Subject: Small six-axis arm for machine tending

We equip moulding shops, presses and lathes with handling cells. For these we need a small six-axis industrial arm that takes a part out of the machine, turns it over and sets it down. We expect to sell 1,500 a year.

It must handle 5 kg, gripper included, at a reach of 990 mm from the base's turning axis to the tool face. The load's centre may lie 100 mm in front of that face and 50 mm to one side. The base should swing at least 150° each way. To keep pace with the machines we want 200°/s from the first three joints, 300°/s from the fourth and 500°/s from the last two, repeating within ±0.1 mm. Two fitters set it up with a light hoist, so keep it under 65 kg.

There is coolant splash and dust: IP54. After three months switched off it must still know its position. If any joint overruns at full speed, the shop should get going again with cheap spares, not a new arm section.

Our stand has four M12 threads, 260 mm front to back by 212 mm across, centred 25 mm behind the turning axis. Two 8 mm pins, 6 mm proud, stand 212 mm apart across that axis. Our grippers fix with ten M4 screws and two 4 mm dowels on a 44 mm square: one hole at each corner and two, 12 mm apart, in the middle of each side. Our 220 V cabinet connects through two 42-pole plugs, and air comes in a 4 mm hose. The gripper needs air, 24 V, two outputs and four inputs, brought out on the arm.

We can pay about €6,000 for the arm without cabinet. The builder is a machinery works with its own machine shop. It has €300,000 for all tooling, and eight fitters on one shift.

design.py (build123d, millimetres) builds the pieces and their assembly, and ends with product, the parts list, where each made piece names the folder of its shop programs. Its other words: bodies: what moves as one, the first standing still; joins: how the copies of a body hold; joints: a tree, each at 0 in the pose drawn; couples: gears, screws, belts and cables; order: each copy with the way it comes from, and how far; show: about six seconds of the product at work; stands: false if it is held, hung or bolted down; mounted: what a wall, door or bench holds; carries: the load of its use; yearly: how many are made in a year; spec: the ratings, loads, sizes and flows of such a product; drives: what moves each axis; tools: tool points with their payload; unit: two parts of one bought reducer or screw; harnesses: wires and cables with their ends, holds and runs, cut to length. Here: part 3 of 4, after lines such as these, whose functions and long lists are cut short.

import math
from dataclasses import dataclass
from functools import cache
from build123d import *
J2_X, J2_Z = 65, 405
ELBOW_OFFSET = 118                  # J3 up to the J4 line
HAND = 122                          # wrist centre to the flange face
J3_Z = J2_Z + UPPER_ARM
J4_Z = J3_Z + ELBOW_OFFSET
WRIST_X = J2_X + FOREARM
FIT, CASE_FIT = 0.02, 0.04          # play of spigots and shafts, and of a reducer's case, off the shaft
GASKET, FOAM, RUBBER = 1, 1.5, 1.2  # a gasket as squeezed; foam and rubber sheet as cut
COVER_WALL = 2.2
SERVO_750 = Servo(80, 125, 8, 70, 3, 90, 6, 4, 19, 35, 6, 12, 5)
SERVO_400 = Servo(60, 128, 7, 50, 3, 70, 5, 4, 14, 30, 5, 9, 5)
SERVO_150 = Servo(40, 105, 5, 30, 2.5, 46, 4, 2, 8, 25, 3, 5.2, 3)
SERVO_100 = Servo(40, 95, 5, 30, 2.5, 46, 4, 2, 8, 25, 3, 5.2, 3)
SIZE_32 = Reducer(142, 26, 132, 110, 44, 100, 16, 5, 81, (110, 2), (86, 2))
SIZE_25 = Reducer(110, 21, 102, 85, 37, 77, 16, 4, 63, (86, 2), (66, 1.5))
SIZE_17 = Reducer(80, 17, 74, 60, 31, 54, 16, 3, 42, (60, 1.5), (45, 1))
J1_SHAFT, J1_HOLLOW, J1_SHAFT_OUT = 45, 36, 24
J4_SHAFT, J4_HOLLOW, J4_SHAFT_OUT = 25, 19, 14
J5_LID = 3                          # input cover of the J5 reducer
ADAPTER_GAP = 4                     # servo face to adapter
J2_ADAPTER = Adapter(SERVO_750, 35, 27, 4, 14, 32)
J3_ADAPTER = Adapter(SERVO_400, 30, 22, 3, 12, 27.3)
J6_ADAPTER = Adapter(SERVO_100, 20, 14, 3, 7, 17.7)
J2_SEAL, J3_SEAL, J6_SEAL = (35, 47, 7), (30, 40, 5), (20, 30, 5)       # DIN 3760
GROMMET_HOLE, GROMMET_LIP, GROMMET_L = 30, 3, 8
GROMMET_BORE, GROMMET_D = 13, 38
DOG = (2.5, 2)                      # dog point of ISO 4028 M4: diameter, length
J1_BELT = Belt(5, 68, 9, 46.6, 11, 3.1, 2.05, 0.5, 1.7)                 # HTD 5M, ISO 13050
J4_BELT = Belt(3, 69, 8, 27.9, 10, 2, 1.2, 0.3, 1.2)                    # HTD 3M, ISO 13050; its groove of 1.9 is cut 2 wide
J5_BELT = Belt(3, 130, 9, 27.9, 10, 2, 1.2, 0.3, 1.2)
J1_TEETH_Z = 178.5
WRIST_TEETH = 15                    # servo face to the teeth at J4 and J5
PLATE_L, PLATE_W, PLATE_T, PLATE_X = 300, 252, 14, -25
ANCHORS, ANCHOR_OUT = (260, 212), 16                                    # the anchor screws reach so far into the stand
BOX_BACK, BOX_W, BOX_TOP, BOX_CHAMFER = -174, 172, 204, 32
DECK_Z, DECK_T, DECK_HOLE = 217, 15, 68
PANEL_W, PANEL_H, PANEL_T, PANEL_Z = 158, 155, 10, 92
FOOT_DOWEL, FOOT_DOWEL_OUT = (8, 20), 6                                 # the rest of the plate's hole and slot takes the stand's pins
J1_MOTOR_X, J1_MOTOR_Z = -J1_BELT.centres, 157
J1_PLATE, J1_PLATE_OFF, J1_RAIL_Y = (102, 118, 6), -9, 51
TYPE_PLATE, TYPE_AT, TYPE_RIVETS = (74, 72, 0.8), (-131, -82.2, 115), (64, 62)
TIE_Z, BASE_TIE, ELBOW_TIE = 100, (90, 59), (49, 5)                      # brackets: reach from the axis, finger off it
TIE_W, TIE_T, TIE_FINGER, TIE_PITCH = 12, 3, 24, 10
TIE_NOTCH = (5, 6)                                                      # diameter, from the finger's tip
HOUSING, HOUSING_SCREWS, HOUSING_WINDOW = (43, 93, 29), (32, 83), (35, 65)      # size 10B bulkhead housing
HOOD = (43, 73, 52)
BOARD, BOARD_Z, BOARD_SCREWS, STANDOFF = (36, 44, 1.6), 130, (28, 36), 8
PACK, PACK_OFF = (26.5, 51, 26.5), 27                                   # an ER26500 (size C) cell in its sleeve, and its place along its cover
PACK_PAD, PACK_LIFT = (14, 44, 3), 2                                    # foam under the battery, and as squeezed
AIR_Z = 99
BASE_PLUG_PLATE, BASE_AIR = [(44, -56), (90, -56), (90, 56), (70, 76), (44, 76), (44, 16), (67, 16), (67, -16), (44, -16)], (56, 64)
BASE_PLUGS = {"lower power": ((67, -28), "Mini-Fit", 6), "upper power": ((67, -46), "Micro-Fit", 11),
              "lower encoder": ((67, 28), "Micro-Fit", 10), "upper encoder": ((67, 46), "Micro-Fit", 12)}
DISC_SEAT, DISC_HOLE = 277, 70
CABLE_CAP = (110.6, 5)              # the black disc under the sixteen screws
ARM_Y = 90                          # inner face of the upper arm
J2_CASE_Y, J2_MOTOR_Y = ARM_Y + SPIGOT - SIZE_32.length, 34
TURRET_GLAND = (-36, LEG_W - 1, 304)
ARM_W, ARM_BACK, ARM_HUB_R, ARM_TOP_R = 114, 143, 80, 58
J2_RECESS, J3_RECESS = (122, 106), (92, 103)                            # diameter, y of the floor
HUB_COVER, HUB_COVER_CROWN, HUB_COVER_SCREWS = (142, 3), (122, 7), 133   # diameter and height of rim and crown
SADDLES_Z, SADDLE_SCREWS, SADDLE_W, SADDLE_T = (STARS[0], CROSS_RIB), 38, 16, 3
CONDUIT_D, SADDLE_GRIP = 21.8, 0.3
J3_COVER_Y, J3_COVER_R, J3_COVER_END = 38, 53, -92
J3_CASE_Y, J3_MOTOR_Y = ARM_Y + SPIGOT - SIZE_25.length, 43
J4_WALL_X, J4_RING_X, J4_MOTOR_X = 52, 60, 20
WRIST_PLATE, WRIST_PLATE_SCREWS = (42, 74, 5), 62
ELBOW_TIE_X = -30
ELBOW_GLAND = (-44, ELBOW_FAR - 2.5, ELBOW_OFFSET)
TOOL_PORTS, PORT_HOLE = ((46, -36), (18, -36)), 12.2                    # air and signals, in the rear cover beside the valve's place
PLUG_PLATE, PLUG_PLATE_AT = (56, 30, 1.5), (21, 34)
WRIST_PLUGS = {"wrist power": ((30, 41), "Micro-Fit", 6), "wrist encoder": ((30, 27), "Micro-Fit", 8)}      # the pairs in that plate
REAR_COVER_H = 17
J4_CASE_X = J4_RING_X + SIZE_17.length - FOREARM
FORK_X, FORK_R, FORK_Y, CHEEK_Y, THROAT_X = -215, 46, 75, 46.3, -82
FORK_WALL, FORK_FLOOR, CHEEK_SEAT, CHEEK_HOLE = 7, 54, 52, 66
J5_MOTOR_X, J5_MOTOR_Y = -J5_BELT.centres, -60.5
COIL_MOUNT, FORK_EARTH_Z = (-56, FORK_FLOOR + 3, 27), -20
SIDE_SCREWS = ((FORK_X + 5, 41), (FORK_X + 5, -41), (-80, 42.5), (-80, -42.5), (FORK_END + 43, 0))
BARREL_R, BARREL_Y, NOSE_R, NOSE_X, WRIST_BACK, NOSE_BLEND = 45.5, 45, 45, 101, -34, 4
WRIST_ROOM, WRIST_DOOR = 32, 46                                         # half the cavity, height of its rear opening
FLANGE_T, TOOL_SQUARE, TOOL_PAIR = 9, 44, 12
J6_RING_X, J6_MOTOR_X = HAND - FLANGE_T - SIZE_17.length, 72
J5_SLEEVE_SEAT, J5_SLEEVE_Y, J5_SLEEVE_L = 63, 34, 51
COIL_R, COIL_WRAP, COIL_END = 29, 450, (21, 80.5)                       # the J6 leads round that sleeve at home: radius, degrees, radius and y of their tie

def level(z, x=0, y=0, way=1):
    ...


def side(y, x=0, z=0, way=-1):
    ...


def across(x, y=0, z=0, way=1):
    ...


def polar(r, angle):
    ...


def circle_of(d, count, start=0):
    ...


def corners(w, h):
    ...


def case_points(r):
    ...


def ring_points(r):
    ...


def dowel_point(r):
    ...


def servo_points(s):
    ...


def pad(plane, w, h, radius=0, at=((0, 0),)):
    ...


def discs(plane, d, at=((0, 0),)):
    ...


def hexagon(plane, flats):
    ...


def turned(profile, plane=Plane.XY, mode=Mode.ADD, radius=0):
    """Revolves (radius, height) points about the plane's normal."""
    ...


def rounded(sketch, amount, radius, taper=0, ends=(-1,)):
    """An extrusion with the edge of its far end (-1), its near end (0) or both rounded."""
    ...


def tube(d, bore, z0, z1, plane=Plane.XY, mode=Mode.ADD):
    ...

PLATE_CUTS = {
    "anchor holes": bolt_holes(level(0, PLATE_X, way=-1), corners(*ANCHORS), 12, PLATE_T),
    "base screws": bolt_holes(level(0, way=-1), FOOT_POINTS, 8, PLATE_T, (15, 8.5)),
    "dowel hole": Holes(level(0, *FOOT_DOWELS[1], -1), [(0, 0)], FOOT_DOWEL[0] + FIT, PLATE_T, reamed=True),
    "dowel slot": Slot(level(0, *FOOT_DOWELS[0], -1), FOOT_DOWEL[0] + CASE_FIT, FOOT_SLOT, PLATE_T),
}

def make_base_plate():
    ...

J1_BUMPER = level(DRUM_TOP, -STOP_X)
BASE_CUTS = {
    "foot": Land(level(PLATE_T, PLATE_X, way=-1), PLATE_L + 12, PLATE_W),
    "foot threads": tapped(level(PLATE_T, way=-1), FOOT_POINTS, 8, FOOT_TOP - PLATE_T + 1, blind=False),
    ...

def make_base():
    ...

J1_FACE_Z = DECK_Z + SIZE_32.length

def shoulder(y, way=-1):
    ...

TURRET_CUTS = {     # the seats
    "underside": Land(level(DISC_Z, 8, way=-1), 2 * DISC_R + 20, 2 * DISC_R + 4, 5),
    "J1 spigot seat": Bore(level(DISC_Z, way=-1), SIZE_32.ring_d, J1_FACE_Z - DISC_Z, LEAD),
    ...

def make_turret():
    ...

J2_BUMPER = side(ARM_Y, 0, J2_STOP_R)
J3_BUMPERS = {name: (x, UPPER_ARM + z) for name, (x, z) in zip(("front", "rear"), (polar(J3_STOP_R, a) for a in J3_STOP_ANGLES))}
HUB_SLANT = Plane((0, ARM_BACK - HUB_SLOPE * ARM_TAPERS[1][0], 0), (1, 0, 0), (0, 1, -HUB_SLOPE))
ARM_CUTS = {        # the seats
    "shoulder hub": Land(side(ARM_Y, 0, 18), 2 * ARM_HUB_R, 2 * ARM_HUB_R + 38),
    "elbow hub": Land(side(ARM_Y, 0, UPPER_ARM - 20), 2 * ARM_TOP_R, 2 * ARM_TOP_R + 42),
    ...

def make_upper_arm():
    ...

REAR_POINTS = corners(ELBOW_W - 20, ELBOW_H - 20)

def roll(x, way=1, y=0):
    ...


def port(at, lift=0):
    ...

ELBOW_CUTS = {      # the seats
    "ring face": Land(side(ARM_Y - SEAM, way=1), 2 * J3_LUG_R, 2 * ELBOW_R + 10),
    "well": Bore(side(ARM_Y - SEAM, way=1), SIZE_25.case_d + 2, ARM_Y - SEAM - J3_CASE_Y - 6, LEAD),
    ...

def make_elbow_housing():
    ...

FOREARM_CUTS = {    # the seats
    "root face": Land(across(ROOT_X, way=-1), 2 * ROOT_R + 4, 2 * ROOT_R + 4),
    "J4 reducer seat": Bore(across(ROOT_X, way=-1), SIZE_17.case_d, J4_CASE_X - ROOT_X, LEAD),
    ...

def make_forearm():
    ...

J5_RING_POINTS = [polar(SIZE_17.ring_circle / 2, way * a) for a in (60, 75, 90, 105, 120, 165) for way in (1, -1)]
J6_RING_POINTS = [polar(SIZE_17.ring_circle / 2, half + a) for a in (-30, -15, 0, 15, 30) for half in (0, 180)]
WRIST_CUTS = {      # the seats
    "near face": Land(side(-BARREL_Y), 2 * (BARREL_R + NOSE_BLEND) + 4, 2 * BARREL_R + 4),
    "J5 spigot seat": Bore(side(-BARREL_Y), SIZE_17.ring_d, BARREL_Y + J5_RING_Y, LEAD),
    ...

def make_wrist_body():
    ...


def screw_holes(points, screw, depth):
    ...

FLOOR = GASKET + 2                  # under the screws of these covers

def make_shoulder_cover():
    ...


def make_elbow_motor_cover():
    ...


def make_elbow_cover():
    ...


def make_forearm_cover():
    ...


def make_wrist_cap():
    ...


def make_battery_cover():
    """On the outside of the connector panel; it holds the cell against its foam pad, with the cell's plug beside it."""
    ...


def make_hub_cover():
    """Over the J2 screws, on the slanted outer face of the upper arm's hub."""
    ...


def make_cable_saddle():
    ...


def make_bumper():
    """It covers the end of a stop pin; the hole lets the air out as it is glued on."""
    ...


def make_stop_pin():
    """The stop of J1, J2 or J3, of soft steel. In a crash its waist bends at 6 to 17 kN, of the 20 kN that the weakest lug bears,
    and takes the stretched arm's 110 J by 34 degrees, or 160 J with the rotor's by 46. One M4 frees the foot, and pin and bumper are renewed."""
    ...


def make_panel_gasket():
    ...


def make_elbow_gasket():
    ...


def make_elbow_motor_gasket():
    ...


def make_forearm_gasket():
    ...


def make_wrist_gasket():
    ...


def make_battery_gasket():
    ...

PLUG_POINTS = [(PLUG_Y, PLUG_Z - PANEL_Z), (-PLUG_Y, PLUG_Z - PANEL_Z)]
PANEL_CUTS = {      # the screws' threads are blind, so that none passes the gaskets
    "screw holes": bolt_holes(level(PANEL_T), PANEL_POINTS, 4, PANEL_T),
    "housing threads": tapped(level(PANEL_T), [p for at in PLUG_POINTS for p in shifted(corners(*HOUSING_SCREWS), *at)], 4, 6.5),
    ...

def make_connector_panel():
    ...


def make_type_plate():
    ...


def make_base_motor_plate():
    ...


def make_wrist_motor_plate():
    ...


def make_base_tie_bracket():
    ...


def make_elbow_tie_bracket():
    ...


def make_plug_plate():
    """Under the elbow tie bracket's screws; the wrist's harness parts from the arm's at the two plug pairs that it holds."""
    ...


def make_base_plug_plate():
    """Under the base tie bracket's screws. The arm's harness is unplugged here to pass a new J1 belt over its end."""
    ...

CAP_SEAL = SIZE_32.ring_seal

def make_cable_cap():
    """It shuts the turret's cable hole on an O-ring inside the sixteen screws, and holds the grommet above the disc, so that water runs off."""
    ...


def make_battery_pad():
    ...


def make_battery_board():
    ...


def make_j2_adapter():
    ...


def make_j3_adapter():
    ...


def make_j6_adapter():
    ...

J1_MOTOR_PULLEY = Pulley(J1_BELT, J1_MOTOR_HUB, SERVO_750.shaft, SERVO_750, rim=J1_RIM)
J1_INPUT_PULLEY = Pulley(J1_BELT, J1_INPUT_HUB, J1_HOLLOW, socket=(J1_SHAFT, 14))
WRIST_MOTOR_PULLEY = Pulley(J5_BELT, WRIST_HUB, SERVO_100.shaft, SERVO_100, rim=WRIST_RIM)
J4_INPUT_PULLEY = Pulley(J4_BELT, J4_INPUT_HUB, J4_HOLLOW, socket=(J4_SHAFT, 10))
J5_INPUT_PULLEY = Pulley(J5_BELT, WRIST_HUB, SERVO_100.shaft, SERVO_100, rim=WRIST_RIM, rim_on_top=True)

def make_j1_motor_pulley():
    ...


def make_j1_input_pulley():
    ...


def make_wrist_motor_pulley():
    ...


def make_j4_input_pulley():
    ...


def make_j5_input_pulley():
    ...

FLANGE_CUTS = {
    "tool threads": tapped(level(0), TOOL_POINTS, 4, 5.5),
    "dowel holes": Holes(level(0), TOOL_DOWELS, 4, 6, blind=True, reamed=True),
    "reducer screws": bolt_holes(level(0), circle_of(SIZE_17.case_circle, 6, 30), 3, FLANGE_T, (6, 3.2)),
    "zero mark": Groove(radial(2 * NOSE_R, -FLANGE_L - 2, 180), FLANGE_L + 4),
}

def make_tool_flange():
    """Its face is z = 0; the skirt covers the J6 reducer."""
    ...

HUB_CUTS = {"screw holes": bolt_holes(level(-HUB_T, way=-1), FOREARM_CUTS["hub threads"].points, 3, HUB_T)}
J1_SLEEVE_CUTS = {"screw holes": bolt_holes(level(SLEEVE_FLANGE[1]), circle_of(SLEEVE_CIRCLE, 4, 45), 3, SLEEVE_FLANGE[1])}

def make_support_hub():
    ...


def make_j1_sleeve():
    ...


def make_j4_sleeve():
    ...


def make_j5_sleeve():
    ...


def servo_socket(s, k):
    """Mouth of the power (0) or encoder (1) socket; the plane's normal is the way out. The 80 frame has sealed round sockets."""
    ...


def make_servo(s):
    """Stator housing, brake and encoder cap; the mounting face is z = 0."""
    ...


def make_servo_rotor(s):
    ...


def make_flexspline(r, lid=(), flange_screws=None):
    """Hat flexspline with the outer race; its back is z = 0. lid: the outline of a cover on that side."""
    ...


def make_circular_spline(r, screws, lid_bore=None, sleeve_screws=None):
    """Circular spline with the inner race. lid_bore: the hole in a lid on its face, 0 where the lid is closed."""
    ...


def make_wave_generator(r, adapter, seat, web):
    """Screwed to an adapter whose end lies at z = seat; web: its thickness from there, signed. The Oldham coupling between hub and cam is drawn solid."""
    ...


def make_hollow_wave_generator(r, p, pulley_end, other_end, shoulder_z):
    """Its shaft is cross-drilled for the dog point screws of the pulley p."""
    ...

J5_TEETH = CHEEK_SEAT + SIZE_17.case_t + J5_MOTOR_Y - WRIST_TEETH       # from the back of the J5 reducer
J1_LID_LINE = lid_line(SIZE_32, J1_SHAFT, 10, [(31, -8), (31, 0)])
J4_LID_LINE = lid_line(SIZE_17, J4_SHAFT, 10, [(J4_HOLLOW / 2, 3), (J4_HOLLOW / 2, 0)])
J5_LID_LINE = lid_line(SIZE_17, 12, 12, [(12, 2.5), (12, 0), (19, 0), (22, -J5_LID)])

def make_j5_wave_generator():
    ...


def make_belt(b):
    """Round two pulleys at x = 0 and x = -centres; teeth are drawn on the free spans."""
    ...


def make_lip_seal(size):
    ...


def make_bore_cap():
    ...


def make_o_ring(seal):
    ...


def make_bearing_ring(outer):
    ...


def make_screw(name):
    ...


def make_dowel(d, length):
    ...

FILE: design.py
def make_grommet():
    """Its lip lies on the cable cap, at z = 0."""
    seat, bore, lip = GROMMET_HOLE / 2 + 0.2, GROMMET_BORE, GROMMET_D
    with BuildPart() as grommet:
        turned([(bore / 2, -2), (seat - 3, -GROMMET_L), (seat, -GROMMET_L), (seat, 0), (lip / 2, 0), (lip / 2 - 1, GROMMET_LIP), (bore / 2, GROMMET_LIP)])
    return grommet.part


def make_washer():
    with BuildPart() as washer:
        tube(9, 4.3, 0, 0.8)
    return washer.part


def make_rivet():
    with BuildPart() as rivet:
        turned([(0, -4), (1.25, -4), (1.25, 0), (2.5, 0), (2.1, 0.9), (1.1, 1.5), (0, 1.6)])
    return rivet.part


def make_standoff():
    with BuildPart() as post:
        extrude(hexagon(Plane.XY, 5.5), STANDOFF)
        tube(3, 0, -6, 0)
        tube(3, 0, 2, STANDOFF, mode=Mode.SUBTRACT)
    return post.part


GLAND_L = 26


def make_conduit_gland():
    with BuildPart() as gland:
        turned([(0, -9), (12.5, -9), (12.5, 0), (14.5, 0), (14.5, GLAND_L - 4), (12.5, GLAND_L), (0, GLAND_L)])
        extrude(hexagon(Plane.XY, 30), 7)
        tube(CONDUIT_D, 0, 2, GLAND_L, mode=Mode.SUBTRACT)
        tube(18.5, 0, -9, 2, mode=Mode.SUBTRACT)
    return gland.part


AIR_OUT, AIR_IN, PORT_THREAD = 12, 16, 10


def make_air_union():
    with BuildPart() as union:
        extrude(hexagon(Plane.XY, 14), 5)
        turned([(0, -AIR_IN), (4.5, -AIR_IN), (4.5, -PORT_THREAD), (6, -PORT_THREAD), (6, 0), (5, 5), (5, AIR_OUT), (0, AIR_OUT)])
        tube(4, 0, -AIR_IN, AIR_OUT, mode=Mode.SUBTRACT)
    return union.part


def make_tool_socket():
    """M12 A-coded, IEC 61076-2-101; its contacts are not drawn."""
    with BuildPart() as socket:
        extrude(hexagon(Plane.XY, 17), 4)
        tube(15, 0, 4, AIR_OUT)
        tube(12, 0, -PORT_THREAD, 0)
        tube(12, 8, 4, AIR_OUT, mode=Mode.SUBTRACT)
    return socket.part


def make_lock_nut():
    with BuildPart() as nut:
        extrude(hexagon(Plane.XY, 18), 6)
        tube(12, 0, 0, 6, mode=Mode.SUBTRACT)
    return nut.part


def make_connector_housing():
    """Bulkhead housing with its insert and two locking levers."""
    w, h, high = HOUSING
    with BuildPart() as housing:
        extrude(pad(Plane.XY, w, h, 5), 4)
        extrude(pad(Plane.XY, w, HOOD[1], 5), high)
        for way in (1, -1):
            extrude(pad(level(high - 12, 0, way * (HOOD[1] / 2 - 8.2)), w + 5, 19, 3), 24)
        extrude(pad(level(high), w - 8, HOOD[1] - 8, 2), -12, mode=Mode.SUBTRACT)
        screw_holes(corners(*HOUSING_SCREWS), 4, 4)
        extrude(pad(level(high), w + 0.2, HOOD[1] + 0.2, 5), 14, mode=Mode.SUBTRACT)
    return housing.part


def make_housing_gasket():
    with BuildPart() as seal:
        extrude(pad(Plane.XY, *HOUSING[:2], 5), RUBBER)
        extrude(pad(Plane.XY, *HOUSING_WINDOW, 3), RUBBER, mode=Mode.SUBTRACT)
        screw_holes(corners(*HOUSING_SCREWS), 4, RUBBER)
    return seal.part


HOOD_GLAND = 22


def make_plug_hood():
    w, h, high = HOOD
    with BuildPart() as hood:
        add(rounded(pad(Plane.XY, w, h, 7), high, 4, 2))
        extrude(pad(Plane.XY, w - 8.1, h - 8.1, 2), -11.5)
        extrude(hexagon(level(high), 27), 6)
        turned([(0, high), (12.5, high), (12.5, high + HOOD_GLAND - 5), (9, high + HOOD_GLAND), (0, high + HOOD_GLAND)])
    return hood.part


def make_battery_pack():
    with BuildPart() as pack:
        extrude(discs(side(0, 0, PACK[2] / 2), PACK[0]), PACK[1] / 2, both=True)
    return pack.part


MOUNT_H = 7


def make_tie_mount():
    with BuildPart() as mount:
        extrude(pad(Plane.XY, 16, 10, 2), MOUNT_H)
        extrude(pad(level(4.2), 5.5, 10), 1.6, mode=Mode.SUBTRACT)
        tube(6.4, 0, 2, MOUNT_H, mode=Mode.SUBTRACT)
        screw_holes([(0, 0)], 3, 2)
    return mount.part


# ================================================================ where everything sits
AT_J1 = Pos(0, 0, ANCHOR_OUT)
AT_J2, AT_J3, AT_WRIST = AT_J1 * Pos(J2_X, 0, J2_Z), AT_J1 * Pos(J2_X, 0, J3_Z), AT_J1 * Pos(WRIST_X, 0, J4_Z)
FLIP = Rot(180, 0, 0)


def turn(angle):
    return Rot(0, 0, angle)


def up(z):
    return Pos(0, 0, z)


def spread(place, points, z=0, flip=False):
    return [place * Pos(u, v, z) * (FLIP if flip else Location()) for u, v in points]


def over(place, holes, lift):
    return [place * p for p in holes.places(lift)]


J1_UNIT = AT_J1 * level(DECK_Z).location
J2_UNIT = AT_J1 * shoulder(J2_CASE_Y, 1).location
J3_UNIT = AT_J3 * side(J3_CASE_Y, way=1).location
J4_UNIT = AT_WRIST * across(J4_CASE_X, way=-1).location
J5_UNIT = AT_WRIST * side(-CHEEK_SEAT - SIZE_17.case_t, way=1).location
J6_UNIT = AT_WRIST * across(HAND - FLANGE_T, way=-1).location
J1_SEAT = AT_J1 * level(J1_MOTOR_Z, J1_MOTOR_X).location
J1_SERVO = J1_SEAT * turn(-90)
J2_SERVO = AT_J1 * shoulder(J2_MOTOR_Y, 1).location
J3_SERVO = AT_J3 * side(J3_MOTOR_Y, way=1).location * turn(180)
J4_SERVO = AT_J3 * roll(J4_MOTOR_X, 1, -J4_BELT.centres).location
J5_SERVO = AT_WRIST * side(J5_MOTOR_Y, J5_MOTOR_X).location

J6_SERVO = AT_WRIST * across(J6_MOTOR_X).location
J1_DRIVER, J1_DRIVEN = AT_J1 * Pos(J1_MOTOR_X, 0, J1_TEETH_Z), AT_J1 * up(J1_TEETH_Z + J1_BELT.face) * FLIP
J4_DRIVER, J4_DRIVEN = J4_SERVO * up(WRIST_TEETH), AT_J3 * roll(J4_MOTOR_X + WRIST_TEETH + J4_BELT.face, -1).location
J5_DRIVER, J5_DRIVEN = J5_SERVO * up(WRIST_TEETH), J5_UNIT * up(J5_TEETH) * FLIP
J2_INPUT, J3_INPUT, J6_INPUT = (servo * up(ADAPTER_GAP) for servo in (J2_SERVO, J3_SERVO, J6_SERVO))
J2_WAVE = (SIZE_32, J2_ADAPTER, J2_MOTOR_Y + ADAPTER_GAP + J2_ADAPTER.length - J2_CASE_Y, 5)
J3_WAVE = (SIZE_25, J3_ADAPTER, J3_MOTOR_Y + ADAPTER_GAP + J3_ADAPTER.length - J3_CASE_Y, 5)
J6_WAVE = (SIZE_17, J6_ADAPTER, HAND - FLANGE_T - J6_MOTOR_X - ADAPTER_GAP - J6_ADAPTER.length, -5)
PANEL = AT_J1 * across(BOX_BACK, 0, PANEL_Z, -1).location
PANEL_INSIDE = PANEL * Rot(0, 180, 0)
BOARD_AT = PANEL_INSIDE * Pos(0, BOARD_Z - PANEL_Z, STANDOFF)
BATTERY_AT = PANEL * PANEL_CUTS["cover threads"].plane.location
PACK_AT = BATTERY_AT * Pos(PACK_OFF, 0) * turn(90)
HOUSINGS = spread(PANEL, PLUG_POINTS, PANEL_T + GASKET)
CABLE_CAP_AT = AT_J1 * up(DISC_SEAT)
GROMMET_AT = CABLE_CAP_AT * up(CABLE_CAP[1])
BASE_PLUGS_AT = AT_J1 * up(TIE_Z - TIE_T - PLUG_PLATE[2])
BASE_AIR_AT = BASE_PLUGS_AT * Pos(*BASE_AIR, PLUG_PLATE[2])
TYPE_PLATE_AT = AT_J1 * BASE_CUTS["type plate seat"].plane.location
REAR_FACE = AT_J3 * ELBOW_CUTS["rear face"].plane.location
AIR_PORT, TOOL_SOCKET = spread(REAR_FACE, TOOL_PORTS, REAR_COVER_H)
ELBOW_BRACKET = AT_J3 * roll(ELBOW_TIE_X - TIE_T, -1).location * turn(90)
PLUGS_AT = AT_J3 * roll(ELBOW_TIE_X - TIE_T - PLUG_PLATE[2]).location
FORK_SIDES = [AT_WRIST * side(way * FORK_Y, way=way).location for way in (-1, 1)]
HUB_AT = AT_WRIST * side(CHEEK_SEAT).location
BEARING_AT = AT_WRIST * side(BARREL_Y).location
FLANGE_AT = AT_WRIST * across(HAND).location
SADDLES = [AT_J2 * side(ARM_BACK, 0, z, 1).location for z in SADDLES_Z]
WASHER_T, LUG_T = 0.8, 0.8


def servo_screws(place, s):
    return spread(place, servo_points(s), -s.flange, flip=True)


def wave_screws(unit, r, adapter, seat, web):
    return spread(unit, circle_of(adapter.circle, 4, 45), seat + web, flip=web < 0)


def end_screw(unit, r, adapter, seat, web):
    return spread(unit, [(0, 0)], seat + web, flip=web < 0)


def pulley_screws(place, p, length):
    return [q for holes in p.cuts.values() for q in over(place, holes, length - p.wall - FIT / 2)]


J1_STOP, J2_STOP = AT_J1 * J1_BUMPER.location, AT_J2 * J2_BUMPER.location
J3_STOPS = spread(AT_J2 * side(ARM_Y).location, J3_BUMPERS.values())
SETS = {
    "anchors": ("Cap screw M12x30", "base", spread(AT_J1 * Pos(PLATE_X, 0), corners(*ANCHORS), PLATE_T)),
    "base plate": ("Cap screw M8x20", "base", over(AT_J1, PLATE_CUTS["base screws"], -PLATE_CUTS["base screws"].counterbore[1])),
    "foot dowels": ("Dowel pin %dx%d" % FOOT_DOWEL, "base", over(AT_J1, BASE_CUTS["dowel holes"], FOOT_DOWEL_OUT - FOOT_DOWEL[1])),
    "J1 case": ("Cap screw M5x35", "base", spread(J1_UNIT, case_points(SIZE_32), SIZE_32.case_t)),
    "J1 servo": ("Cap screw M6x14", "base", servo_screws(J1_SERVO, SERVO_750)),
    "J1 plate": ("Cap screw M4x20", "base", over(AT_J1, BASE_CUTS["motor plate threads"], J1_PLATE[2] + WASHER_T)),
    "J1 washers": ("Washer M4", "base", over(AT_J1, BASE_CUTS["motor plate threads"], J1_PLATE[2])),
    "J1 driver": ("Set screw M4x10", "J1 rotor", pulley_screws(J1_DRIVER, J1_MOTOR_PULLEY, 10)),
    "J1 driven": ("Dog screw M4x8", "J1 input", pulley_screws(J1_DRIVEN, J1_INPUT_PULLEY, 8 - DOG[1])),
    "base bracket": ("Cap screw M4x12", "base", over(AT_J1, BASE_CUTS["bracket threads"], TIE_T + PLUG_PLATE[2])),
    "base air nut": ("Nut M12x1", "base", spread(BASE_PLUGS_AT, [BASE_AIR], flip=True)),
    "base mounts": ("Tie mount", "base", over(AT_J1, BASE_CUTS["mount threads"], 0)),
    "base mount screws": ("Button screw M3x6", "base", over(AT_J1, BASE_CUTS["mount threads"], 2)),
    "J1 pin": ("Stop pin", "base", [J1_STOP]),
    "J1 bumper": ("Bumper", "base", [J1_STOP]),
    "J1 pin screw": ("Set screw M4x10", "base", over(AT_J1, BASE_CUTS["pin screw thread"], -CASE_FIT / 2)),
    "panel": ("Button screw M4x16", "base", over(AT_J1, BASE_CUTS["panel threads"], PANEL_T)),
    "housings": ("Cap screw M4x10", "base", over(PANEL, PANEL_CUTS["housing threads"], GASKET + 4)),
    "standoffs": ("Standoff", "base", spread(BOARD_AT, corners(*BOARD_SCREWS), -STANDOFF)),
    "board": ("Cap screw M3x6", "base", spread(BOARD_AT, corners(*BOARD_SCREWS), BOARD[2])),
    "battery cover": ("Button screw M3x8", "base", over(PANEL, PANEL_CUTS["cover threads"], FLOOR)),
    "panel earth": ("Cap screw M4x6", "base", over(PANEL, PANEL_CUTS["earth threads"], LUG_T)),
    "base earth": ("Cap screw M4x10", "base", over(AT_J1, BASE_CUTS["earth threads"], LUG_T)),
    "rivets": ("Drive rivet", "base", spread(TYPE_PLATE_AT, corners(*TYPE_RIVETS), TYPE_PLATE[2])),
    "J1 ring": ("Cap screw M5x30", "turret", spread(GROMMET_AT, ring_points(SIZE_32))),
    "cable cap seal": ("O-ring %gx%g" % CAP_SEAL, "turret", [CABLE_CAP_AT * up(0.28 * CAP_SEAL[1]) * FLIP]),
    "turret earth": ("Cap screw M4x6", "turret", over(AT_J1, TURRET_CUTS["earth thread"], LUG_T)),
    "J1 sleeve": ("Cap screw M3x10", "turret", over(AT_J1 * up(J1_FACE_Z), J1_SLEEVE_CUTS["screw holes"], 0)),
    "J2 case": ("Cap screw M5x35", "turret", spread(J2_UNIT, case_points(SIZE_32), SIZE_32.case_t)),
    "J2 servo": ("Cap screw M6x16", "turret", servo_screws(J2_SERVO, SERVO_750)),
    "J2 cover": ("Cap screw M4x10", "turret", over(AT_J1, TURRET_CUTS["cover threads"], 3)),
    "J2 mount": ("Tie mount", "turret", over(AT_J1, TURRET_CUTS["mount thread"], 0)),
    "J2 mount screw": ("Button screw M3x6", "turret", over(AT_J1, TURRET_CUTS["mount thread"], 2)),
    "J2 shaft": ("Cap screw M5x14", "J2 rotor", end_screw(J2_UNIT, *J2_WAVE)),
    "J2 wave": ("Cap screw M4x12", "J2 rotor", wave_screws(J2_UNIT, *J2_WAVE)),
    "J2 ring": ("Cap screw M5x25", "upper arm", spread(J2_UNIT, ring_points(SIZE_32), J2_RECESS[1] - J2_CASE_Y)),
    "J3 ring": ("Cap screw M4x20", "upper arm", spread(J3_UNIT, ring_points(SIZE_25), J3_RECESS[1] - J3_CASE_Y)),
    "J2 pin": ("Stop pin", "upper arm", [J2_STOP]),
    "J2 pin screw": ("Button screw M4x16", "upper arm", over(AT_J2, ARM_CUTS["pin screw hole"], 0)),
    "J3 pins": ("Stop pin", "upper arm", J3_STOPS),
    "J3 pin screws": ("Button screw M4x16", "upper arm", over(AT_J2, ARM_CUTS["J3 pin screw holes"], 0)),
    "arm bumpers": ("Bumper", "upper arm", [J2_STOP, *J3_STOPS]),
    "arm earth": ("Cap screw M4x6", "upper arm", over(AT_J2, ARM_CUTS["earth thread"], LUG_T)),
    "hub cover": ("Button screw M3x8", "upper arm", over(AT_J2, ARM_CUTS["cover threads"], HUB_COVER[1])),
    "bore caps": ("Bore cap", "upper arm", [AT_J2 * ARM_CUTS[f"{joint} cap seat"].plane.location for joint in ("J2", "J3")]),
    "saddles": ("Cap screw M4x10", "upper arm", over(AT_J2, ARM_CUTS["saddle threads"], SADDLE_T)),
    "J3 case": ("Cap screw M4x30", "elbow", spread(J3_UNIT, case_points(SIZE_25), SIZE_25.case_t)),
    "J3 servo": ("Cap screw M5x14", "elbow", servo_screws(J3_SERVO, SERVO_400)),
    "J3 cover": ("Cap screw M3x8", "elbow", over(AT_J3, ELBOW_CUTS["cover threads"], FLOOR)),
    "J3 shaft": ("Cap screw M5x14", "J3 rotor", end_screw(J3_UNIT, *J3_WAVE)),
    "J3 wave": ("Cap screw M3x10", "J3 rotor", wave_screws(J3_UNIT, *J3_WAVE)),
    "J4 ring": ("Cap screw M3x14", "elbow", spread(J4_UNIT, ring_points(SIZE_17), SIZE_17.length + J4_RING_X - J4_WALL_X)),
    "J4 servo": ("Cap screw M4x10", "elbow", servo_screws(J4_SERVO, SERVO_150)),
    "J4 plate": ("Cap screw M4x12", "elbow", over(AT_J3, ELBOW_CUTS["motor plate threads"], WRIST_PLATE[2] + WASHER_T)),
    "J4 washers": ("Washer M4", "elbow", over(AT_J3, ELBOW_CUTS["motor plate threads"], WRIST_PLATE[2])),
    "J4 driver": ("Set screw M4x6", "J4 rotor", pulley_screws(J4_DRIVER, WRIST_MOTOR_PULLEY, 6)),
    "J4 driven": ("Dog screw M4x8", "J4 input", pulley_screws(J4_DRIVEN, J4_INPUT_PULLEY, 8 - DOG[1])),
    "elbow bracket": ("Cap screw M4x12", "elbow", over(AT_J3, ELBOW_CUTS["bracket threads"], TIE_T + PLUG_PLATE[2])),
    "elbow earth": ("Cap screw M4x6", "elbow", over(AT_J3, ELBOW_CUTS["earth threads"], LUG_T)),
    "port nuts": ("Nut M12x1", "elbow", spread(REAR_FACE, TOOL_PORTS, REAR_COVER_H - COVER_WALL, flip=True)),
    "valve plugs": ("Set screw M5x5", "elbow", over(AT_J3, ELBOW_CUTS["valve threads"], -0.8)),
    "elbow cover": ("Button screw M4x10", "elbow", spread(REAR_FACE, REAR_POINTS, FLOOR)),
    "J4 case": ("Cap screw M3x25", "forearm", spread(J4_UNIT, case_points(SIZE_17), SIZE_17.case_t)),
    "J5 case": ("Cap screw M3x25", "forearm", spread(J5_UNIT, case_points(SIZE_17), -J5_LID, flip=True)),
    "J5 servo": ("Cap screw M4x10", "forearm", servo_screws(J5_SERVO, SERVO_150)),
    "J5 plate": ("Cap screw M4x12", "forearm", over(AT_WRIST, FOREARM_CUTS["motor plate threads"], WRIST_PLATE[2] + WASHER_T)),
    "J5 washers": ("Washer M4", "forearm", over(AT_WRIST, FOREARM_CUTS["motor plate threads"], WRIST_PLATE[2])),
    "J5 driver": ("Set screw M4x6", "J5 rotor", pulley_screws(J5_DRIVER, WRIST_MOTOR_PULLEY, 6)),
    "J5 driven": ("Set screw M4x6", "J5 input", pulley_screws(J5_DRIVEN, J5_INPUT_PULLEY, 6)),
    "hub": ("Cap screw M3x10", "forearm", over(HUB_AT, HUB_CUTS["screw holes"], 0)),
    "wrist mount": ("Tie mount", "forearm", over(AT_WRIST, FOREARM_CUTS["mount thread"], 0)),
    "wrist mount screw": ("Button screw M3x6", "forearm", over(AT_WRIST, FOREARM_CUTS["mount thread"], 2)),
    "coil mount": ("Tie mount", "forearm", over(AT_WRIST, FOREARM_CUTS["coil mount thread"], 0)),
    "coil mount screw": ("Button screw M3x6", "forearm", over(AT_WRIST, FOREARM_CUTS["coil mount thread"], 2)),
    "forearm earth": ("Cap screw M4x6", "forearm", over(AT_WRIST, FOREARM_CUTS["earth thread"], LUG_T)),
    "near cover": ("Button screw M3x8", "forearm", spread(FORK_SIDES[0], SIDE_SCREWS, FLOOR)),
    "far cover": ("Button screw M3x8", "forearm", spread(FORK_SIDES[1], SIDE_SCREWS, FLOOR)),
    "J5 ring": ("Cap screw M3x12", "wrist", spread(AT_WRIST * side(-WRIST_ROOM, way=1).location, J5_RING_POINTS)),
    "J6 ring": ("Cap screw M3x16", "wrist", spread(J6_SERVO, J6_RING_POINTS, flip=True)),
    "J6 servo": ("Cap screw M4x10", "wrist", servo_screws(J6_SERVO, SERVO_100)),
    "wrist earth": ("Cap screw M4x6", "wrist", over(AT_WRIST, WRIST_CUTS["earth thread"], LUG_T)),
    "sleeve pin": ("Drive rivet", "wrist", over(AT_WRIST, WRIST_CUTS["sleeve pin hole"], 0)),
    "cap": ("Button screw M3x8", "wrist", over(AT_WRIST, WRIST_CUTS["cap threads"], FLOOR)),
    "J6 shaft": ("Cap screw M3x10", "J6 rotor", end_screw(J6_UNIT, *J6_WAVE)),
    "J6 wave": ("Cap screw M3x10", "J6 rotor", wave_screws(J6_UNIT, *J6_WAVE)),
    "flange": ("Cap screw M3x12", "flange", over(FLANGE_AT, FLANGE_CUTS["reducer screws"], -FLANGE_CUTS["reducer screws"].counterbore[1])),
}
# Each joint: its reducer, where that sits, the body of its flexspline and of its circular spline, ratio as built, catalogue name, grams
UNITS = {
    "J1": (SIZE_32, J1_UNIT, "base", "turret", 101, "size 32, 100:1, sealed, with hollow input shaft", 3100),
    "J2": (SIZE_32, J2_UNIT, "turret", "upper arm", 101, "size 32, 100:1, with Oldham hub", 2900),
    "J3": (SIZE_25, J3_UNIT, "elbow", "upper arm", -81, "size 25, 80:1, with Oldham hub", 1300),
    "J4": (SIZE_17, J4_UNIT, "forearm", "elbow", -80, "size 17, 80:1, sealed, with hollow input shaft", 850),
    "J5": (SIZE_17, J5_UNIT, "forearm", "wrist", 51, "size 17, 50:1, sealed, with input shaft", 850),
    "J6": (SIZE_17, J6_UNIT, "flange", "wrist", -50, "size 17, 50:1, with Oldham hub", 600),
}
RING_SCREWS = {**{joint: ring_points(unit[0]) for joint, unit in UNITS.items()}, "J5": J5_RING_POINTS, "J6": J6_RING_POINTS}
DOWELLED = {"J1": "Turret-1", "J2": "Upper arm-1", "J3": "Upper arm-1", "J4": "Elbow housing-1", "J5": "Wrist body-1", "J6": "Wrist body-1"}
for joint, (size, unit, case_body, ring_body, *_) in UNITS.items():
    SETS[f"{joint} dowel"] = (f"Dowel pin {size.screw}x{size.dowel}", ring_body, spread(unit, [dowel_point(size)], size.length + size.dowel / 2, flip=True))
    if joint != "J5":       # that unit comes closed on this side
        SETS[f"{joint} case seal"] = ("O-ring %gx%g" % size.case_seal, case_body, [unit * up(0.28 * size.case_seal[1]) * FLIP])
    SETS[f"{joint} ring seal"] = ("O-ring %gx%g" % size.ring_seal, ring_body, [unit * up(size.length - 0.28 * size.ring_seal[1])])


def copies(piece, shape):
    return [place * shape for name, _, places in SETS.values() if name == piece for place in places]


def screws(piece):
    return copies(piece, make_screw(piece))


def o_rings(seal):
    return copies("O-ring %gx%g" % seal, make_o_ring(seal))


def dowels(d, length):
    return copies(f"Dowel pin {d}x{length}", make_dowel(d, length))


def each(places, shape):
    return [place * shape for place in places]


def names(key):
    """The copies of one set, numbered as in the assembly."""
    piece, _, places = SETS[key]
    before = sum(len(SETS[k][2]) for k in list(SETS)[:list(SETS).index(key)] if SETS[k][0] == piece)
    return [f"{piece}-{before + k + 1}" for k in range(len(places))]


if __name__ == "__main__":
    assembly = Compound(children=[
        AT_J1 * make_base(),  # Base-1
        AT_J1 * make_base_plate(),  # Base plate-1
        TYPE_PLATE_AT * make_type_plate(),  # Type plate-1
        PANEL * up(-GASKET) * make_panel_gasket(),  # Panel gasket-1
        PANEL * make_connector_panel(),  # Connector panel-1
        *each([place * up(-GASKET) for place in HOUSINGS], make_housing_gasket()),  # Housing gasket
        *each(HOUSINGS, make_connector_housing()),  # Connector housing
        *each([place * up(HOUSING[2]) for place in HOUSINGS], make_plug_hood()),  # Plug hood
        BOARD_AT * make_battery_board(),  # Battery board-1
        PACK_AT * make_battery_pad(),  # Battery pad-1
        PACK_AT * up(PACK_LIFT) * make_battery_pack(),  # Battery pack-1
        BATTERY_AT * make_battery_gasket(),  # Battery gasket-1
        BATTERY_AT * make_battery_cover(),  # Battery cover-1
        AT_J1 * up(TIE_Z) * make_base_tie_bracket(),  # Base tie bracket-1
        BASE_PLUGS_AT * make_base_plug_plate(),  # Base plug plate-1
        J1_SEAT * make_base_motor_plate(),  # Base motor plate-1
        *each([J1_SERVO, J2_SERVO], make_servo(SERVO_750)),  # Servo 750 W
        *each([J1_SEAT, J2_SERVO], make_servo_rotor(SERVO_750)),  # Servo 750 W rotor
        J1_DRIVER * make_j1_motor_pulley(),  # J1 motor pulley-1
        J1_DRIVEN * make_j1_input_pulley(),  # J1 input pulley-1
        AT_J1 * up(J1_TEETH_Z) * make_belt(J1_BELT),  # J1 belt-1
        J1_UNIT * make_flexspline(SIZE_32, J1_LID_LINE),  # J1 flexspline-1
        J1_UNIT * make_circular_spline(SIZE_32, RING_SCREWS["J1"], J1_HOLLOW - 1.9, J1_SLEEVE_CUTS["screw holes"].points),  # J1 circular spline-1
        J1_UNIT * make_hollow_wave_generator(SIZE_32, J1_INPUT_PULLEY, -J1_SHAFT_OUT, SIZE_32.length - 4.6, 10.1),  # J1 wave generator-1
        AT_J1 * up(J1_FACE_Z) * make_j1_sleeve(),  # J1 sleeve-1
        CABLE_CAP_AT * make_cable_cap(),  # Cable cap-1
        GROMMET_AT * make_grommet(),  # Cable grommet-1
        AT_J1 * make_turret(),  # Turret-1
        AT_J1 * shoulder(0).location * make_shoulder_cover(),  # Shoulder cover-1
        J2_UNIT * up(-J2_SEAL[2]) * make_lip_seal(J2_SEAL),  # J2 lip seal-1
        J2_INPUT * make_j2_adapter(),  # J2 adapter-1
        J2_UNIT * make_flexspline(SIZE_32),  # J2 flexspline-1
        J2_UNIT * make_circular_spline(SIZE_32, RING_SCREWS["J2"]),  # J2 circular spline-1
        J2_UNIT * make_wave_generator(*J2_WAVE),  # J2 wave generator-1
        AT_J2 * make_upper_arm(),  # Upper arm-1
        AT_J2 * HUB_SLANT.location * make_hub_cover(),  # Hub cover-1
        *each(SADDLES, make_cable_saddle()),  # Cable saddle
        *each([AT_J1 * port(TURRET_GLAND).location, AT_J3 * port(ELBOW_GLAND).location], make_conduit_gland()),  # Conduit gland
        *each([*over(PANEL, PANEL_CUTS["air thread"], 0), AIR_PORT, BASE_AIR_AT], make_air_union()),  # Air union
        TOOL_SOCKET * make_tool_socket(),  # Tool socket-1
        AT_J3 * make_elbow_housing(),  # Elbow housing-1
        AT_J3 * side(J3_COVER_Y).location * make_elbow_motor_cover(),  # Elbow motor cover-1
        AT_J3 * side(J3_COVER_Y).location * make_elbow_motor_gasket(),  # Elbow motor gasket-1
        REAR_FACE * make_elbow_gasket(),  # Elbow gasket-1
        REAR_FACE * make_elbow_cover(),  # Elbow cover-1
        ELBOW_BRACKET * make_elbow_tie_bracket(),  # Elbow tie bracket-1
        PLUGS_AT * make_plug_plate(),  # Plug plate-1
        J3_SERVO * make_servo(SERVO_400),  # Servo 400 W-1
        J3_SERVO * make_servo_rotor(SERVO_400),  # Servo 400 W rotor-1
        J3_UNIT * up(-J3_SEAL[2]) * make_lip_seal(J3_SEAL),  # J3 lip seal-1
        J3_INPUT * make_j3_adapter(),  # J3 adapter-1
        J3_UNIT * make_flexspline(SIZE_25),  # J3 flexspline-1
        J3_UNIT * make_circular_spline(SIZE_25, RING_SCREWS["J3"]),  # J3 circular spline-1
        J3_UNIT * make_wave_generator(*J3_WAVE),  # J3 wave generator-1
        *each([J4_SERVO, J5_SERVO], make_servo(SERVO_150)),  # Servo 150 W
        *each([J4_SERVO, J5_SERVO], make_servo_rotor(SERVO_150)),  # Servo 150 W rotor
        *each([J4_SERVO, J5_SERVO], make_wrist_motor_plate()),  # Wrist motor plate
        *each([J4_DRIVER, J5_DRIVER], make_wrist_motor_pulley()),  # Wrist motor pulley
        J4_DRIVEN * make_j4_input_pulley(),  # J4 input pulley-1
        J4_DRIVER * turn(180) * make_belt(J4_BELT),  # J4 belt-1
        J4_UNIT * make_flexspline(SIZE_17, J4_LID_LINE),  # J4 flexspline-1
        J4_UNIT * make_circular_spline(SIZE_17, RING_SCREWS["J4"], J4_SHAFT + 0.06),  # J4 circular spline-1
        J4_UNIT * make_hollow_wave_generator(SIZE_17, J4_INPUT_PULLEY, SIZE_17.length + J4_SHAFT_OUT, 3.1, 10.1),  # J4 wave generator-1
        AT_WRIST * across(J4_CASE_X).location * make_j4_sleeve(),  # J4 sleeve-1
        AT_WRIST * make_forearm(),  # Forearm-1
        *each(FORK_SIDES, make_forearm_gasket()),  # Forearm gasket
        *each(FORK_SIDES, make_forearm_cover()),  # Forearm cover
        J5_DRIVEN * make_j5_input_pulley(),  # J5 input pulley-1
        J5_DRIVER * turn(180) * make_belt(J5_BELT),  # J5 belt-1
        J5_UNIT * make_flexspline(SIZE_17, J5_LID_LINE),  # J5 flexspline-1
        J5_UNIT * make_circular_spline(SIZE_17, RING_SCREWS["J5"], 0),  # J5 circular spline-1
        J5_UNIT * make_j5_wave_generator(),  # J5 wave generator-1
        HUB_AT * make_support_hub(),  # Support hub-1
        AT_WRIST * side(J5_SLEEVE_Y, way=1).location * make_j5_sleeve(),  # J5 sleeve-1
        BEARING_AT * make_bearing_ring(False),  # Support bearing inner ring-1
        BEARING_AT * make_bearing_ring(True),  # Support bearing outer ring-1
        AT_WRIST * make_wrist_body(),  # Wrist body-1
        AT_WRIST * WRIST_CUTS["rear face"].plane.location * make_wrist_cap(),  # Wrist cap-1
        AT_WRIST * WRIST_CUTS["rear face"].plane.location * make_wrist_gasket(),  # Wrist gasket-1
        AT_WRIST * across(J6_RING_X - J6_SEAL[2]).location * make_lip_seal(J6_SEAL),  # J6 lip seal-1
        J6_SERVO * make_servo(SERVO_100),  # Servo 100 W-1
        J6_SERVO * make_servo_rotor(SERVO_100),  # Servo 100 W rotor-1
        J6_INPUT * make_j6_adapter(),  # J6 adapter-1
        J6_UNIT * make_flexspline(SIZE_17, flange_screws=FLANGE_CUTS["reducer screws"].points),  # J6 flexspline-1
        J6_UNIT * make_circular_spline(SIZE_17, RING_SCREWS["J6"]),  # J6 circular spline-1
        J6_UNIT * make_wave_generator(*J6_WAVE),  # J6 wave generator-1
        FLANGE_AT * make_tool_flange(),  # Tool flange-1
        *copies("Bumper", make_bumper()),  # Bumper
        *copies("Stop pin", make_stop_pin()),  # Stop pin
        *copies("Bore cap", make_bore_cap()),  # Bore cap
        *copies("Standoff", make_standoff()),  # Standoff
        *copies("Tie mount", make_tie_mount()),  # Tie mount
        *copies("Drive rivet", make_rivet()),  # Drive rivet
        *copies("Washer M4", make_washer()),  # Washer M4
        *copies("Nut M12x1", make_lock_nut()),  # Nut M12x1
        *dowels(*FOOT_DOWEL),  # Dowel pin 8x20
        *dowels(SIZE_32.screw, SIZE_32.dowel),  # Dowel pin 5x12
        *dowels(SIZE_25.screw, SIZE_25.dowel),  # Dowel pin 4x10
        *dowels(SIZE_17.screw, SIZE_17.dowel),  # Dowel pin 3x8
        *o_rings(SIZE_32.case_seal),  # O-ring 110x2
        *o_rings(SIZE_32.ring_seal),  # O-ring 86x2
        *o_rings(SIZE_25.ring_seal),  # O-ring 66x1.5
        *o_rings(SIZE_17.case_seal),  # O-ring 60x1.5
        *o_rings(SIZE_17.ring_seal),  # O-ring 45x1
        *screws("Button screw M3x6"),  # Button screw M3x6
        *screws("Button screw M3x8"),  # Button screw M3x8
        *screws("Button screw M4x10"),  # Button screw M4x10
        *screws("Button screw M4x16"),  # Button screw M4x16
        *screws("Cap screw M3x6"),  # Cap screw M3x6
        *screws("Cap screw M3x8"),  # Cap screw M3x8
        *screws("Cap screw M3x10"),  # Cap screw M3x10
        *screws("Cap screw M3x12"),  # Cap screw M3x12
        *screws("Cap screw M3x14"),  # Cap screw M3x14
        *screws("Cap screw M3x16"),  # Cap screw M3x16
        *screws("Cap screw M3x25"),  # Cap screw M3x25
        *screws("Cap screw M4x6"),  # Cap screw M4x6
        *screws("Cap screw M4x10"),  # Cap screw M4x10
        *screws("Cap screw M4x12"),  # Cap screw M4x12
        *screws("Cap screw M4x20"),  # Cap screw M4x20
        *screws("Cap screw M4x30"),  # Cap screw M4x30
        *screws("Cap screw M5x14"),  # Cap screw M5x14
        *screws("Cap screw M5x25"),  # Cap screw M5x25

        *screws("Cap screw M5x30"),  # Cap screw M5x30
        *screws("Cap screw M5x35"),  # Cap screw M5x35
        *screws("Cap screw M6x14"),  # Cap screw M6x14
        *screws("Cap screw M6x16"),  # Cap screw M6x16
        *screws("Cap screw M8x20"),  # Cap screw M8x20
        *screws("Cap screw M12x30"),  # Cap screw M12x30
        *screws("Dog screw M4x8"),  # Dog screw M4x8
        *screws("Set screw M4x6"),  # Set screw M4x6
        *screws("Set screw M4x10"),  # Set screw M4x10
        *screws("Set screw M5x5"),  # Set screw M5x5
    ])


def point(place, *local):
    return [round(v, 3) for v in (place * Pos(*local or (0, 0, 0))).position]


def normal(place):
    return [round(v, 6) + 0.0 for v in Plane(place).z_dir]


X, Y, Z = [1, 0, 0], [0, 1, 0], [0, 0, 1]
BACK, NEAR, DOWN = [-1, 0, 0], [0, -1, 0], [0, 0, -1]


def servo(watts, k=1):
    return [f"Servo {watts} W-{k}", f"Servo {watts} W rotor-{k}"]


SERVOS = {"J1": servo(750), "J2": servo(750, 2), "J3": servo(400), "J4": servo(150), "J5": servo(150, 2), "J6": servo(100)}
# Rails. The cabinet (220 V, 3.67 kVA) holds amplifiers, brake relays and the two-channel stop circuit, which takes the amplifiers' power and drops the brakes.
#   phases    220 V from amplifiers 1 to 6, plug X1: 4.2 A at J1 and J2 (13 A peak), 2.8 A at J3, 1.4 A at J4 and J5, 1.1 A at J6
#   brakes    24 V from brake relays 1 to 6, plug X1: 0.4 A at J1 and J2, 0.3 A at the others
#   encoders  5 V 0.1 A and RS-485 from each amplifier, plug X2, each in a screened twisted pair whose drain has its own pin at both ends
#   backup    3.6 V from the battery through the battery board, 0.1 mA to each encoder, in twisted pairs
#   tool      24 V 1 A and two valve outputs from X1, four sensor inputs to X2, at the M12 socket on the elbow
#   earth     X1 and X2 each to a screw of its own on the panel, X1 to one on the base, and one core to each motor's frame;
#   bonding   a second earth path, AWG16 from the base to a screw on each of the five other castings: 0.05 ohm from X1 to the wrist
#   air       0.6 MPa from the panel to the elbow, where the gripper's valve is screwed on
# Each motor: place, size, phase wire, phase current, brake current
MOTORS = {"J1": (J1_SERVO, SERVO_750, "AWG20", 4.2, 0.4), "J2": (J2_SERVO, SERVO_750, "AWG20", 4.2, 0.4), "J3": (J3_SERVO, SERVO_400, "AWG20", 2.8, 0.3),
          "J4": (J4_SERVO, SERVO_150, "AWG24", 1.4, 0.3), "J5": (J5_SERVO, SERVO_150, "AWG24", 1.4, 0.3), "J6": (J6_SERVO, SERVO_100, "AWG24", 1.1, 0.3)}
WRIST_MOTORS = ("J5", "J6")
# The motors that share a power plug and an encoder plug, at each place where their leads part
SHARED = {"base": {"lower": ("J2", "J3"), "upper": ("J4", *WRIST_MOTORS)}, "elbow": {"wrist": WRIST_MOTORS}, "motor": {j: (j,) for j in MOTORS}}
# Each twisted pair of an encoder: kind, diameter, and its cores' nets, colours and amps
PAIRS = [("screened twisted pair", 2.2, [("5V", "red", 0.1), ("0V", "black", 0.1), ("FG1", "drain", 0)]),
         ("screened twisted pair", 2.2, [("SD+", "blue", 0.02), ("SD-", "white", 0.02), ("FG2", "drain", 0)]),
         ("twisted pair", 1.6, [("BAT", "brown", 0.001), ("GND", "grey", 0.001)])]
# Each pin of the tool socket: net, pin at the panel, pin at the base plug plate, colour, amps
TOOL_LINES = [("IN1", "X2.37", "lower encoder.17", "white", 0.01), ("24V", "X1.37", "upper power.19", "brown", 1),
              ("IN2", "X2.38", "lower encoder.18", "green", 0.01), ("IN3", "X2.39", "lower encoder.19", "yellow", 0.01),
              ("OUT1", "X1.39", "upper power.21", "grey", 0.2), ("OUT2", "X1.40", "upper power.22", "pink", 0.2),
              ("0V", "X1.38", "upper power.20", "blue", 1), ("IN4", "X2.40", "lower encoder.20", "red", 0.01)]
THREADED = {"fitted_in_place": True}        # the crimped contacts are drawn through the joints first, and go into their housing then


def motor_ends(*joints):
    ends = {}
    for j in joints:
        place, size = MOTORS[j][:2]
        plugs = ("push-pull 6", "push-pull 8") if size is SERVO_750 else ("Micro-Fit 2x3", "JST GH 8")
        for k, use in enumerate(("power", "encoder")):
            socket = place * servo_socket(size, k).location
            ends[f"{j} {use}"] = {"on": SERVOS[j][0], "by": plugs[k], "at": point(socket), "out": normal(socket), "row": [round(v, 6) for v in Plane(socket).x_dir],
                                  **(THREADED if j != "J1" else {})}
    return ends


def plug_pairs(plate, place, plugs, along, other, out):
    return {name: {"on": plate, "by": f"{kind} 2x{row}", "at": point(place, *at, PLUG_PLATE[2] / 2), "out": out, "row": along, "mates": f"{other}.{name}"}
            for name, (at, kind, row) in plugs.items()}


def base_plugs(other, out):
    return plug_pairs("Base plug plate-1", BASE_PLUGS_AT, BASE_PLUGS, X, other, out)


def elbow_plugs(other, out):
    return {name: {**end, **THREADED} for name, end in plug_pairs("Plug plate-1", PLUGS_AT, WRIST_PLUGS, Y, other, out).items()}


def earth_lug(key, out, k=0, **more):
    """A ring for 1 to 2.6 mm2: where the bonding goes on, both its wires are crimped in one barrel."""
    place = SETS[key][2][k]
    return {"on": names(key)[k], "by": "ring M4", "at": point(place, 0, 0, -LUG_T), "out": out, "row": normal(place), **more}


def bonding(*lugs):
    return [["PE", f"{a}.1", f"{b}.1", "AWG16 PTFE flex 600 V green-yellow"] for a, b in zip(lugs, lugs[1:])]


def landing(j, place):
    """Where a motor's power wires and its three pairs end: the plug, and how many of its pins come before theirs."""
    k = list(MOTORS).index(j)
    if place == "panel":
        return [("X1", 6 * k), ("X2", 6 * k), ("X2", 6 * k + 3), ("backup", 2 * k)]
    plug, before = next((name, motors.index(j)) for name, motors in SHARED[place].items() if j in motors)
    return [(f"{plug} power", 6 * before), *((f"{plug} encoder", 8 * before + pin) for pin in (0, 3, 6))]


def power_wires(j, start, end):
    (_, _, gauge, amps, brake), (a, m), (b, n) = MOTORS[j], landing(j, start)[0], landing(j, end)[0]
    cores = [("U", gauge, "red", amps), ("V", gauge, "white", amps), ("W", gauge, "black", amps), ("PE", gauge, "green-yellow", 0), ("BK+", "AWG26", "orange", brake), ("BK-", "AWG26", "blue", brake)]
    return [[f"{j}_{net}", f"{a}.{m + pin}", f"{b}.{n + pin}", f"{wire} PTFE flex 600 V {colour}", load] for pin, (net, wire, colour, load) in enumerate(cores, 1)]


def encoder_pairs(j, start, end):
    backup = {"BAT": f"BAT{j[1]}", "GND": "GND"}
    return [{"kind": f"1x2x0.14 {kind} PTFE robot cable", "d": d, "from": a, "to": b,
             "cores": [[backup.get(net, f"{j}_{net}"), str(m + pin), str(n + pin), colour, load] for pin, (net, colour, load) in enumerate(cores, 1)]}
            for (kind, d, cores), (a, m), (b, n) in zip(PAIRS, landing(j, start)[1:], landing(j, end)[1:])]


def leads(ways, wires, hose=()):
    """A harness's wires and cables. ways: each motor, and the two places between which the harness carries its leads."""
    air = [{"kind": "PU hose 4x2 black", "d": 4, "from": hose[0], "to": hose[1]}] if hose else []
    return {"wires": [*wires, *(wire for way in ways for wire in power_wires(*way))], "cables": [*air, *(pair for way in ways for pair in encoder_pairs(*way))]}


def tool_wire(net, a, b, colour, load):
    return [f"TOOL_{net}", a, b, f"AWG26 PTFE flex 600 V {colour}", load]


BASE_LEADS = leads([(j, "panel", "motor" if j == "J1" else "base") for j in MOTORS],
                   [*(["PE", pin, f"{lug}.1", "AWG16 PTFE 600 V green-yellow"] for pin, lug in (("X1.42", "earth 1"), ("X2.42", "earth 2"), ("X1.41", "base earth"))),
                    *(tool_wire(*line) for line in TOOL_LINES)], ("air in", "air union"))
ARM_LEADS = leads([(j, "base", "elbow" if j in WRIST_MOTORS else "motor") for j in MOTORS if j != "J1"],
                  [*bonding("base earth", "turret earth", "arm earth", "elbow earth"),
                   *(tool_wire(net, source, f"tool.{pin}", *rest) for pin, (net, _, source, *rest) in enumerate(TOOL_LINES, 1))], ("air union", "air out"))
WRIST_LEADS = leads([(j, "elbow", "motor") for j in WRIST_MOTORS], bonding("elbow earth", "forearm earth", "wrist earth"))
BASE_ENDS = {
    **{f"X{k + 1}": {"on": f"Plug hood-{k + 1}", "drawn": f"Connector housing-{k + 1}", "by": "heavy-duty 42", "amps": 10, "at": point(place), "out": X, "keyed": "coding pins"} for k, place in enumerate(HOUSINGS)},
    "earth 1": earth_lug("panel earth", Z), "earth 2": earth_lug("panel earth", Z, 1), "base earth": earth_lug("base earth", X),
    "backup": {"board": "Battery board-1", "ref": "J2"},
    "air in": {"on": "Air union-1", "by": "fitting", "at": point(PANEL, 0, AIR_Z - PANEL_Z, PANEL_T - AIR_IN), "out": X},
    "air union": {"on": "Air union-3", "by": "fitting", "at": point(BASE_AIR_AT, 0, 0, -AIR_IN), "out": DOWN},
    **motor_ends("J1"), **base_plugs("Arm", DOWN),
}
ARM_ENDS = {
    **base_plugs("Base", Z),
    "air union": {"on": "Air union-3", "by": "fitting", "at": point(BASE_AIR_AT, 0, 0, AIR_OUT), "out": Z},
    "air out": {"on": "Air union-2", "by": "fitting", "at": point(AIR_PORT, 0, 0, -AIR_IN), "out": X},
    "base earth": earth_lug("base earth", X, 1), "turret earth": earth_lug("turret earth", BACK, **THREADED),
    "arm earth": earth_lug("arm earth", X, **THREADED), "elbow earth": earth_lug("elbow earth", Z, **THREADED),
    "tool": {"on": "Elbow cover-1", "drawn": "Tool socket-1", "by": "M12 8", "at": point(TOOL_SOCKET, 0, 0, -PORT_THREAD), "out": X, **THREADED},
    **motor_ends("J2", "J3", "J4"), **elbow_plugs("Wrist", X),
}
WRIST_ENDS = {
    **elbow_plugs("Arm", BACK), **motor_ends(*WRIST_MOTORS), "elbow earth": earth_lug("elbow earth", Z, 1),
    "wrist earth": earth_lug("wrist earth", Y, after=names("wrist earth")[0]),      # before the cap goes on; its tail is drawn through the sleeve later
    "forearm earth": earth_lug("forearm earth", X, **THREADED),
}

AT_ELBOW = AT_J3 * up(ELBOW_OFFSET)
TIE_AT = TIE_FINGER - TIE_NOTCH[1]
COIL_BUNDLE, COIL_LEAN = 6.4, 3         # the J6 leads in their braid, and the degrees by which they run inward at their tie


def tied(key, k=0, bundle=8):
    return {"tie": names(key)[k], "at": point(SETS[key][2][k], 0, 0, MOUNT_H + bundle / 2), "along": X}


BASE_HOLDS = {
    "signal split": {"at": point(AT_J1, -122, 58, 130), "along": X},
    "J1 power split": {"at": point(AT_J1, -36, -70, 66), "along": Z},
    "J1 encoder split": {"at": point(AT_J1, -36, 70, 66), "along": Z},
    "signal mount": tied("base mounts", 1, 11.5),
    "power mount": tied("base mounts"),
}
ARM_HOLDS = {
    "base tie": {"tie": "Base tie bracket-1", "at": point(AT_J1, BASE_TIE[1] - 8, 0, TIE_Z + TIE_AT), "along": Z},
    "grommet": {"by": "Cable grommet-1", "at": point(GROMMET_AT), "along": Z},
    "turret split": {"at": point(GROMMET_AT, 0, 0, 10), "along": Z},
    "turret mount": tied("J2 mount"),
    "turret gland": {"by": "Conduit gland-1", "at": point(AT_J1 * port(TURRET_GLAND, GLAND_L / 3).location), "along": Y},
    **{f"saddle {k + 1}": {"by": f"Cable saddle-{k + 1}", "at": point(place, 0, 0, CONDUIT_D / 2), "along": Z} for k, place in enumerate(SADDLES)},
    "elbow gland": {"by": "Conduit gland-2", "at": point(AT_J3 * port(ELBOW_GLAND, GLAND_L / 3).location), "along": Y},
    "elbow split": {"at": point(AT_ELBOW, ELBOW_GLAND[0], 54, 0), "along": Y},
}
WRIST_HOLDS = {
    "elbow tie": {"tie": "Elbow tie bracket-1", "at": point(ELBOW_BRACKET, 0, 0, TIE_AT), "along": X},
    "wrist mount": tied("wrist mount"),
    "coil mount": tied("coil mount", 0, COIL_BUNDLE),
    "sleeve tie": {"tie": "J5 sleeve-1", "at": point(AT_WRIST, *COIL_END, 0), "along": normal(Rot(0, COIL_LEAN, 0))},
}


def led(place, *points):
    return [point(place, *p) for p in points]


def covered(cover, *via):
    return {"via": list(via), "cover": cover}


def coil():
    """From the top of J5 forward and round the sleeve, rising toward the cover."""
    low = COIL_MOUNT[1] + MOUNT_H + COIL_BUNDLE / 2
    turns = [(polar(COIL_R, 90 - angle), angle / COIL_WRAP) for angle in range(0, COIL_WRAP - 45, 45)]
    return led(AT_WRIST, *((x, low + (COIL_END[1] - low) * share, z) for (x, z), share in turns))
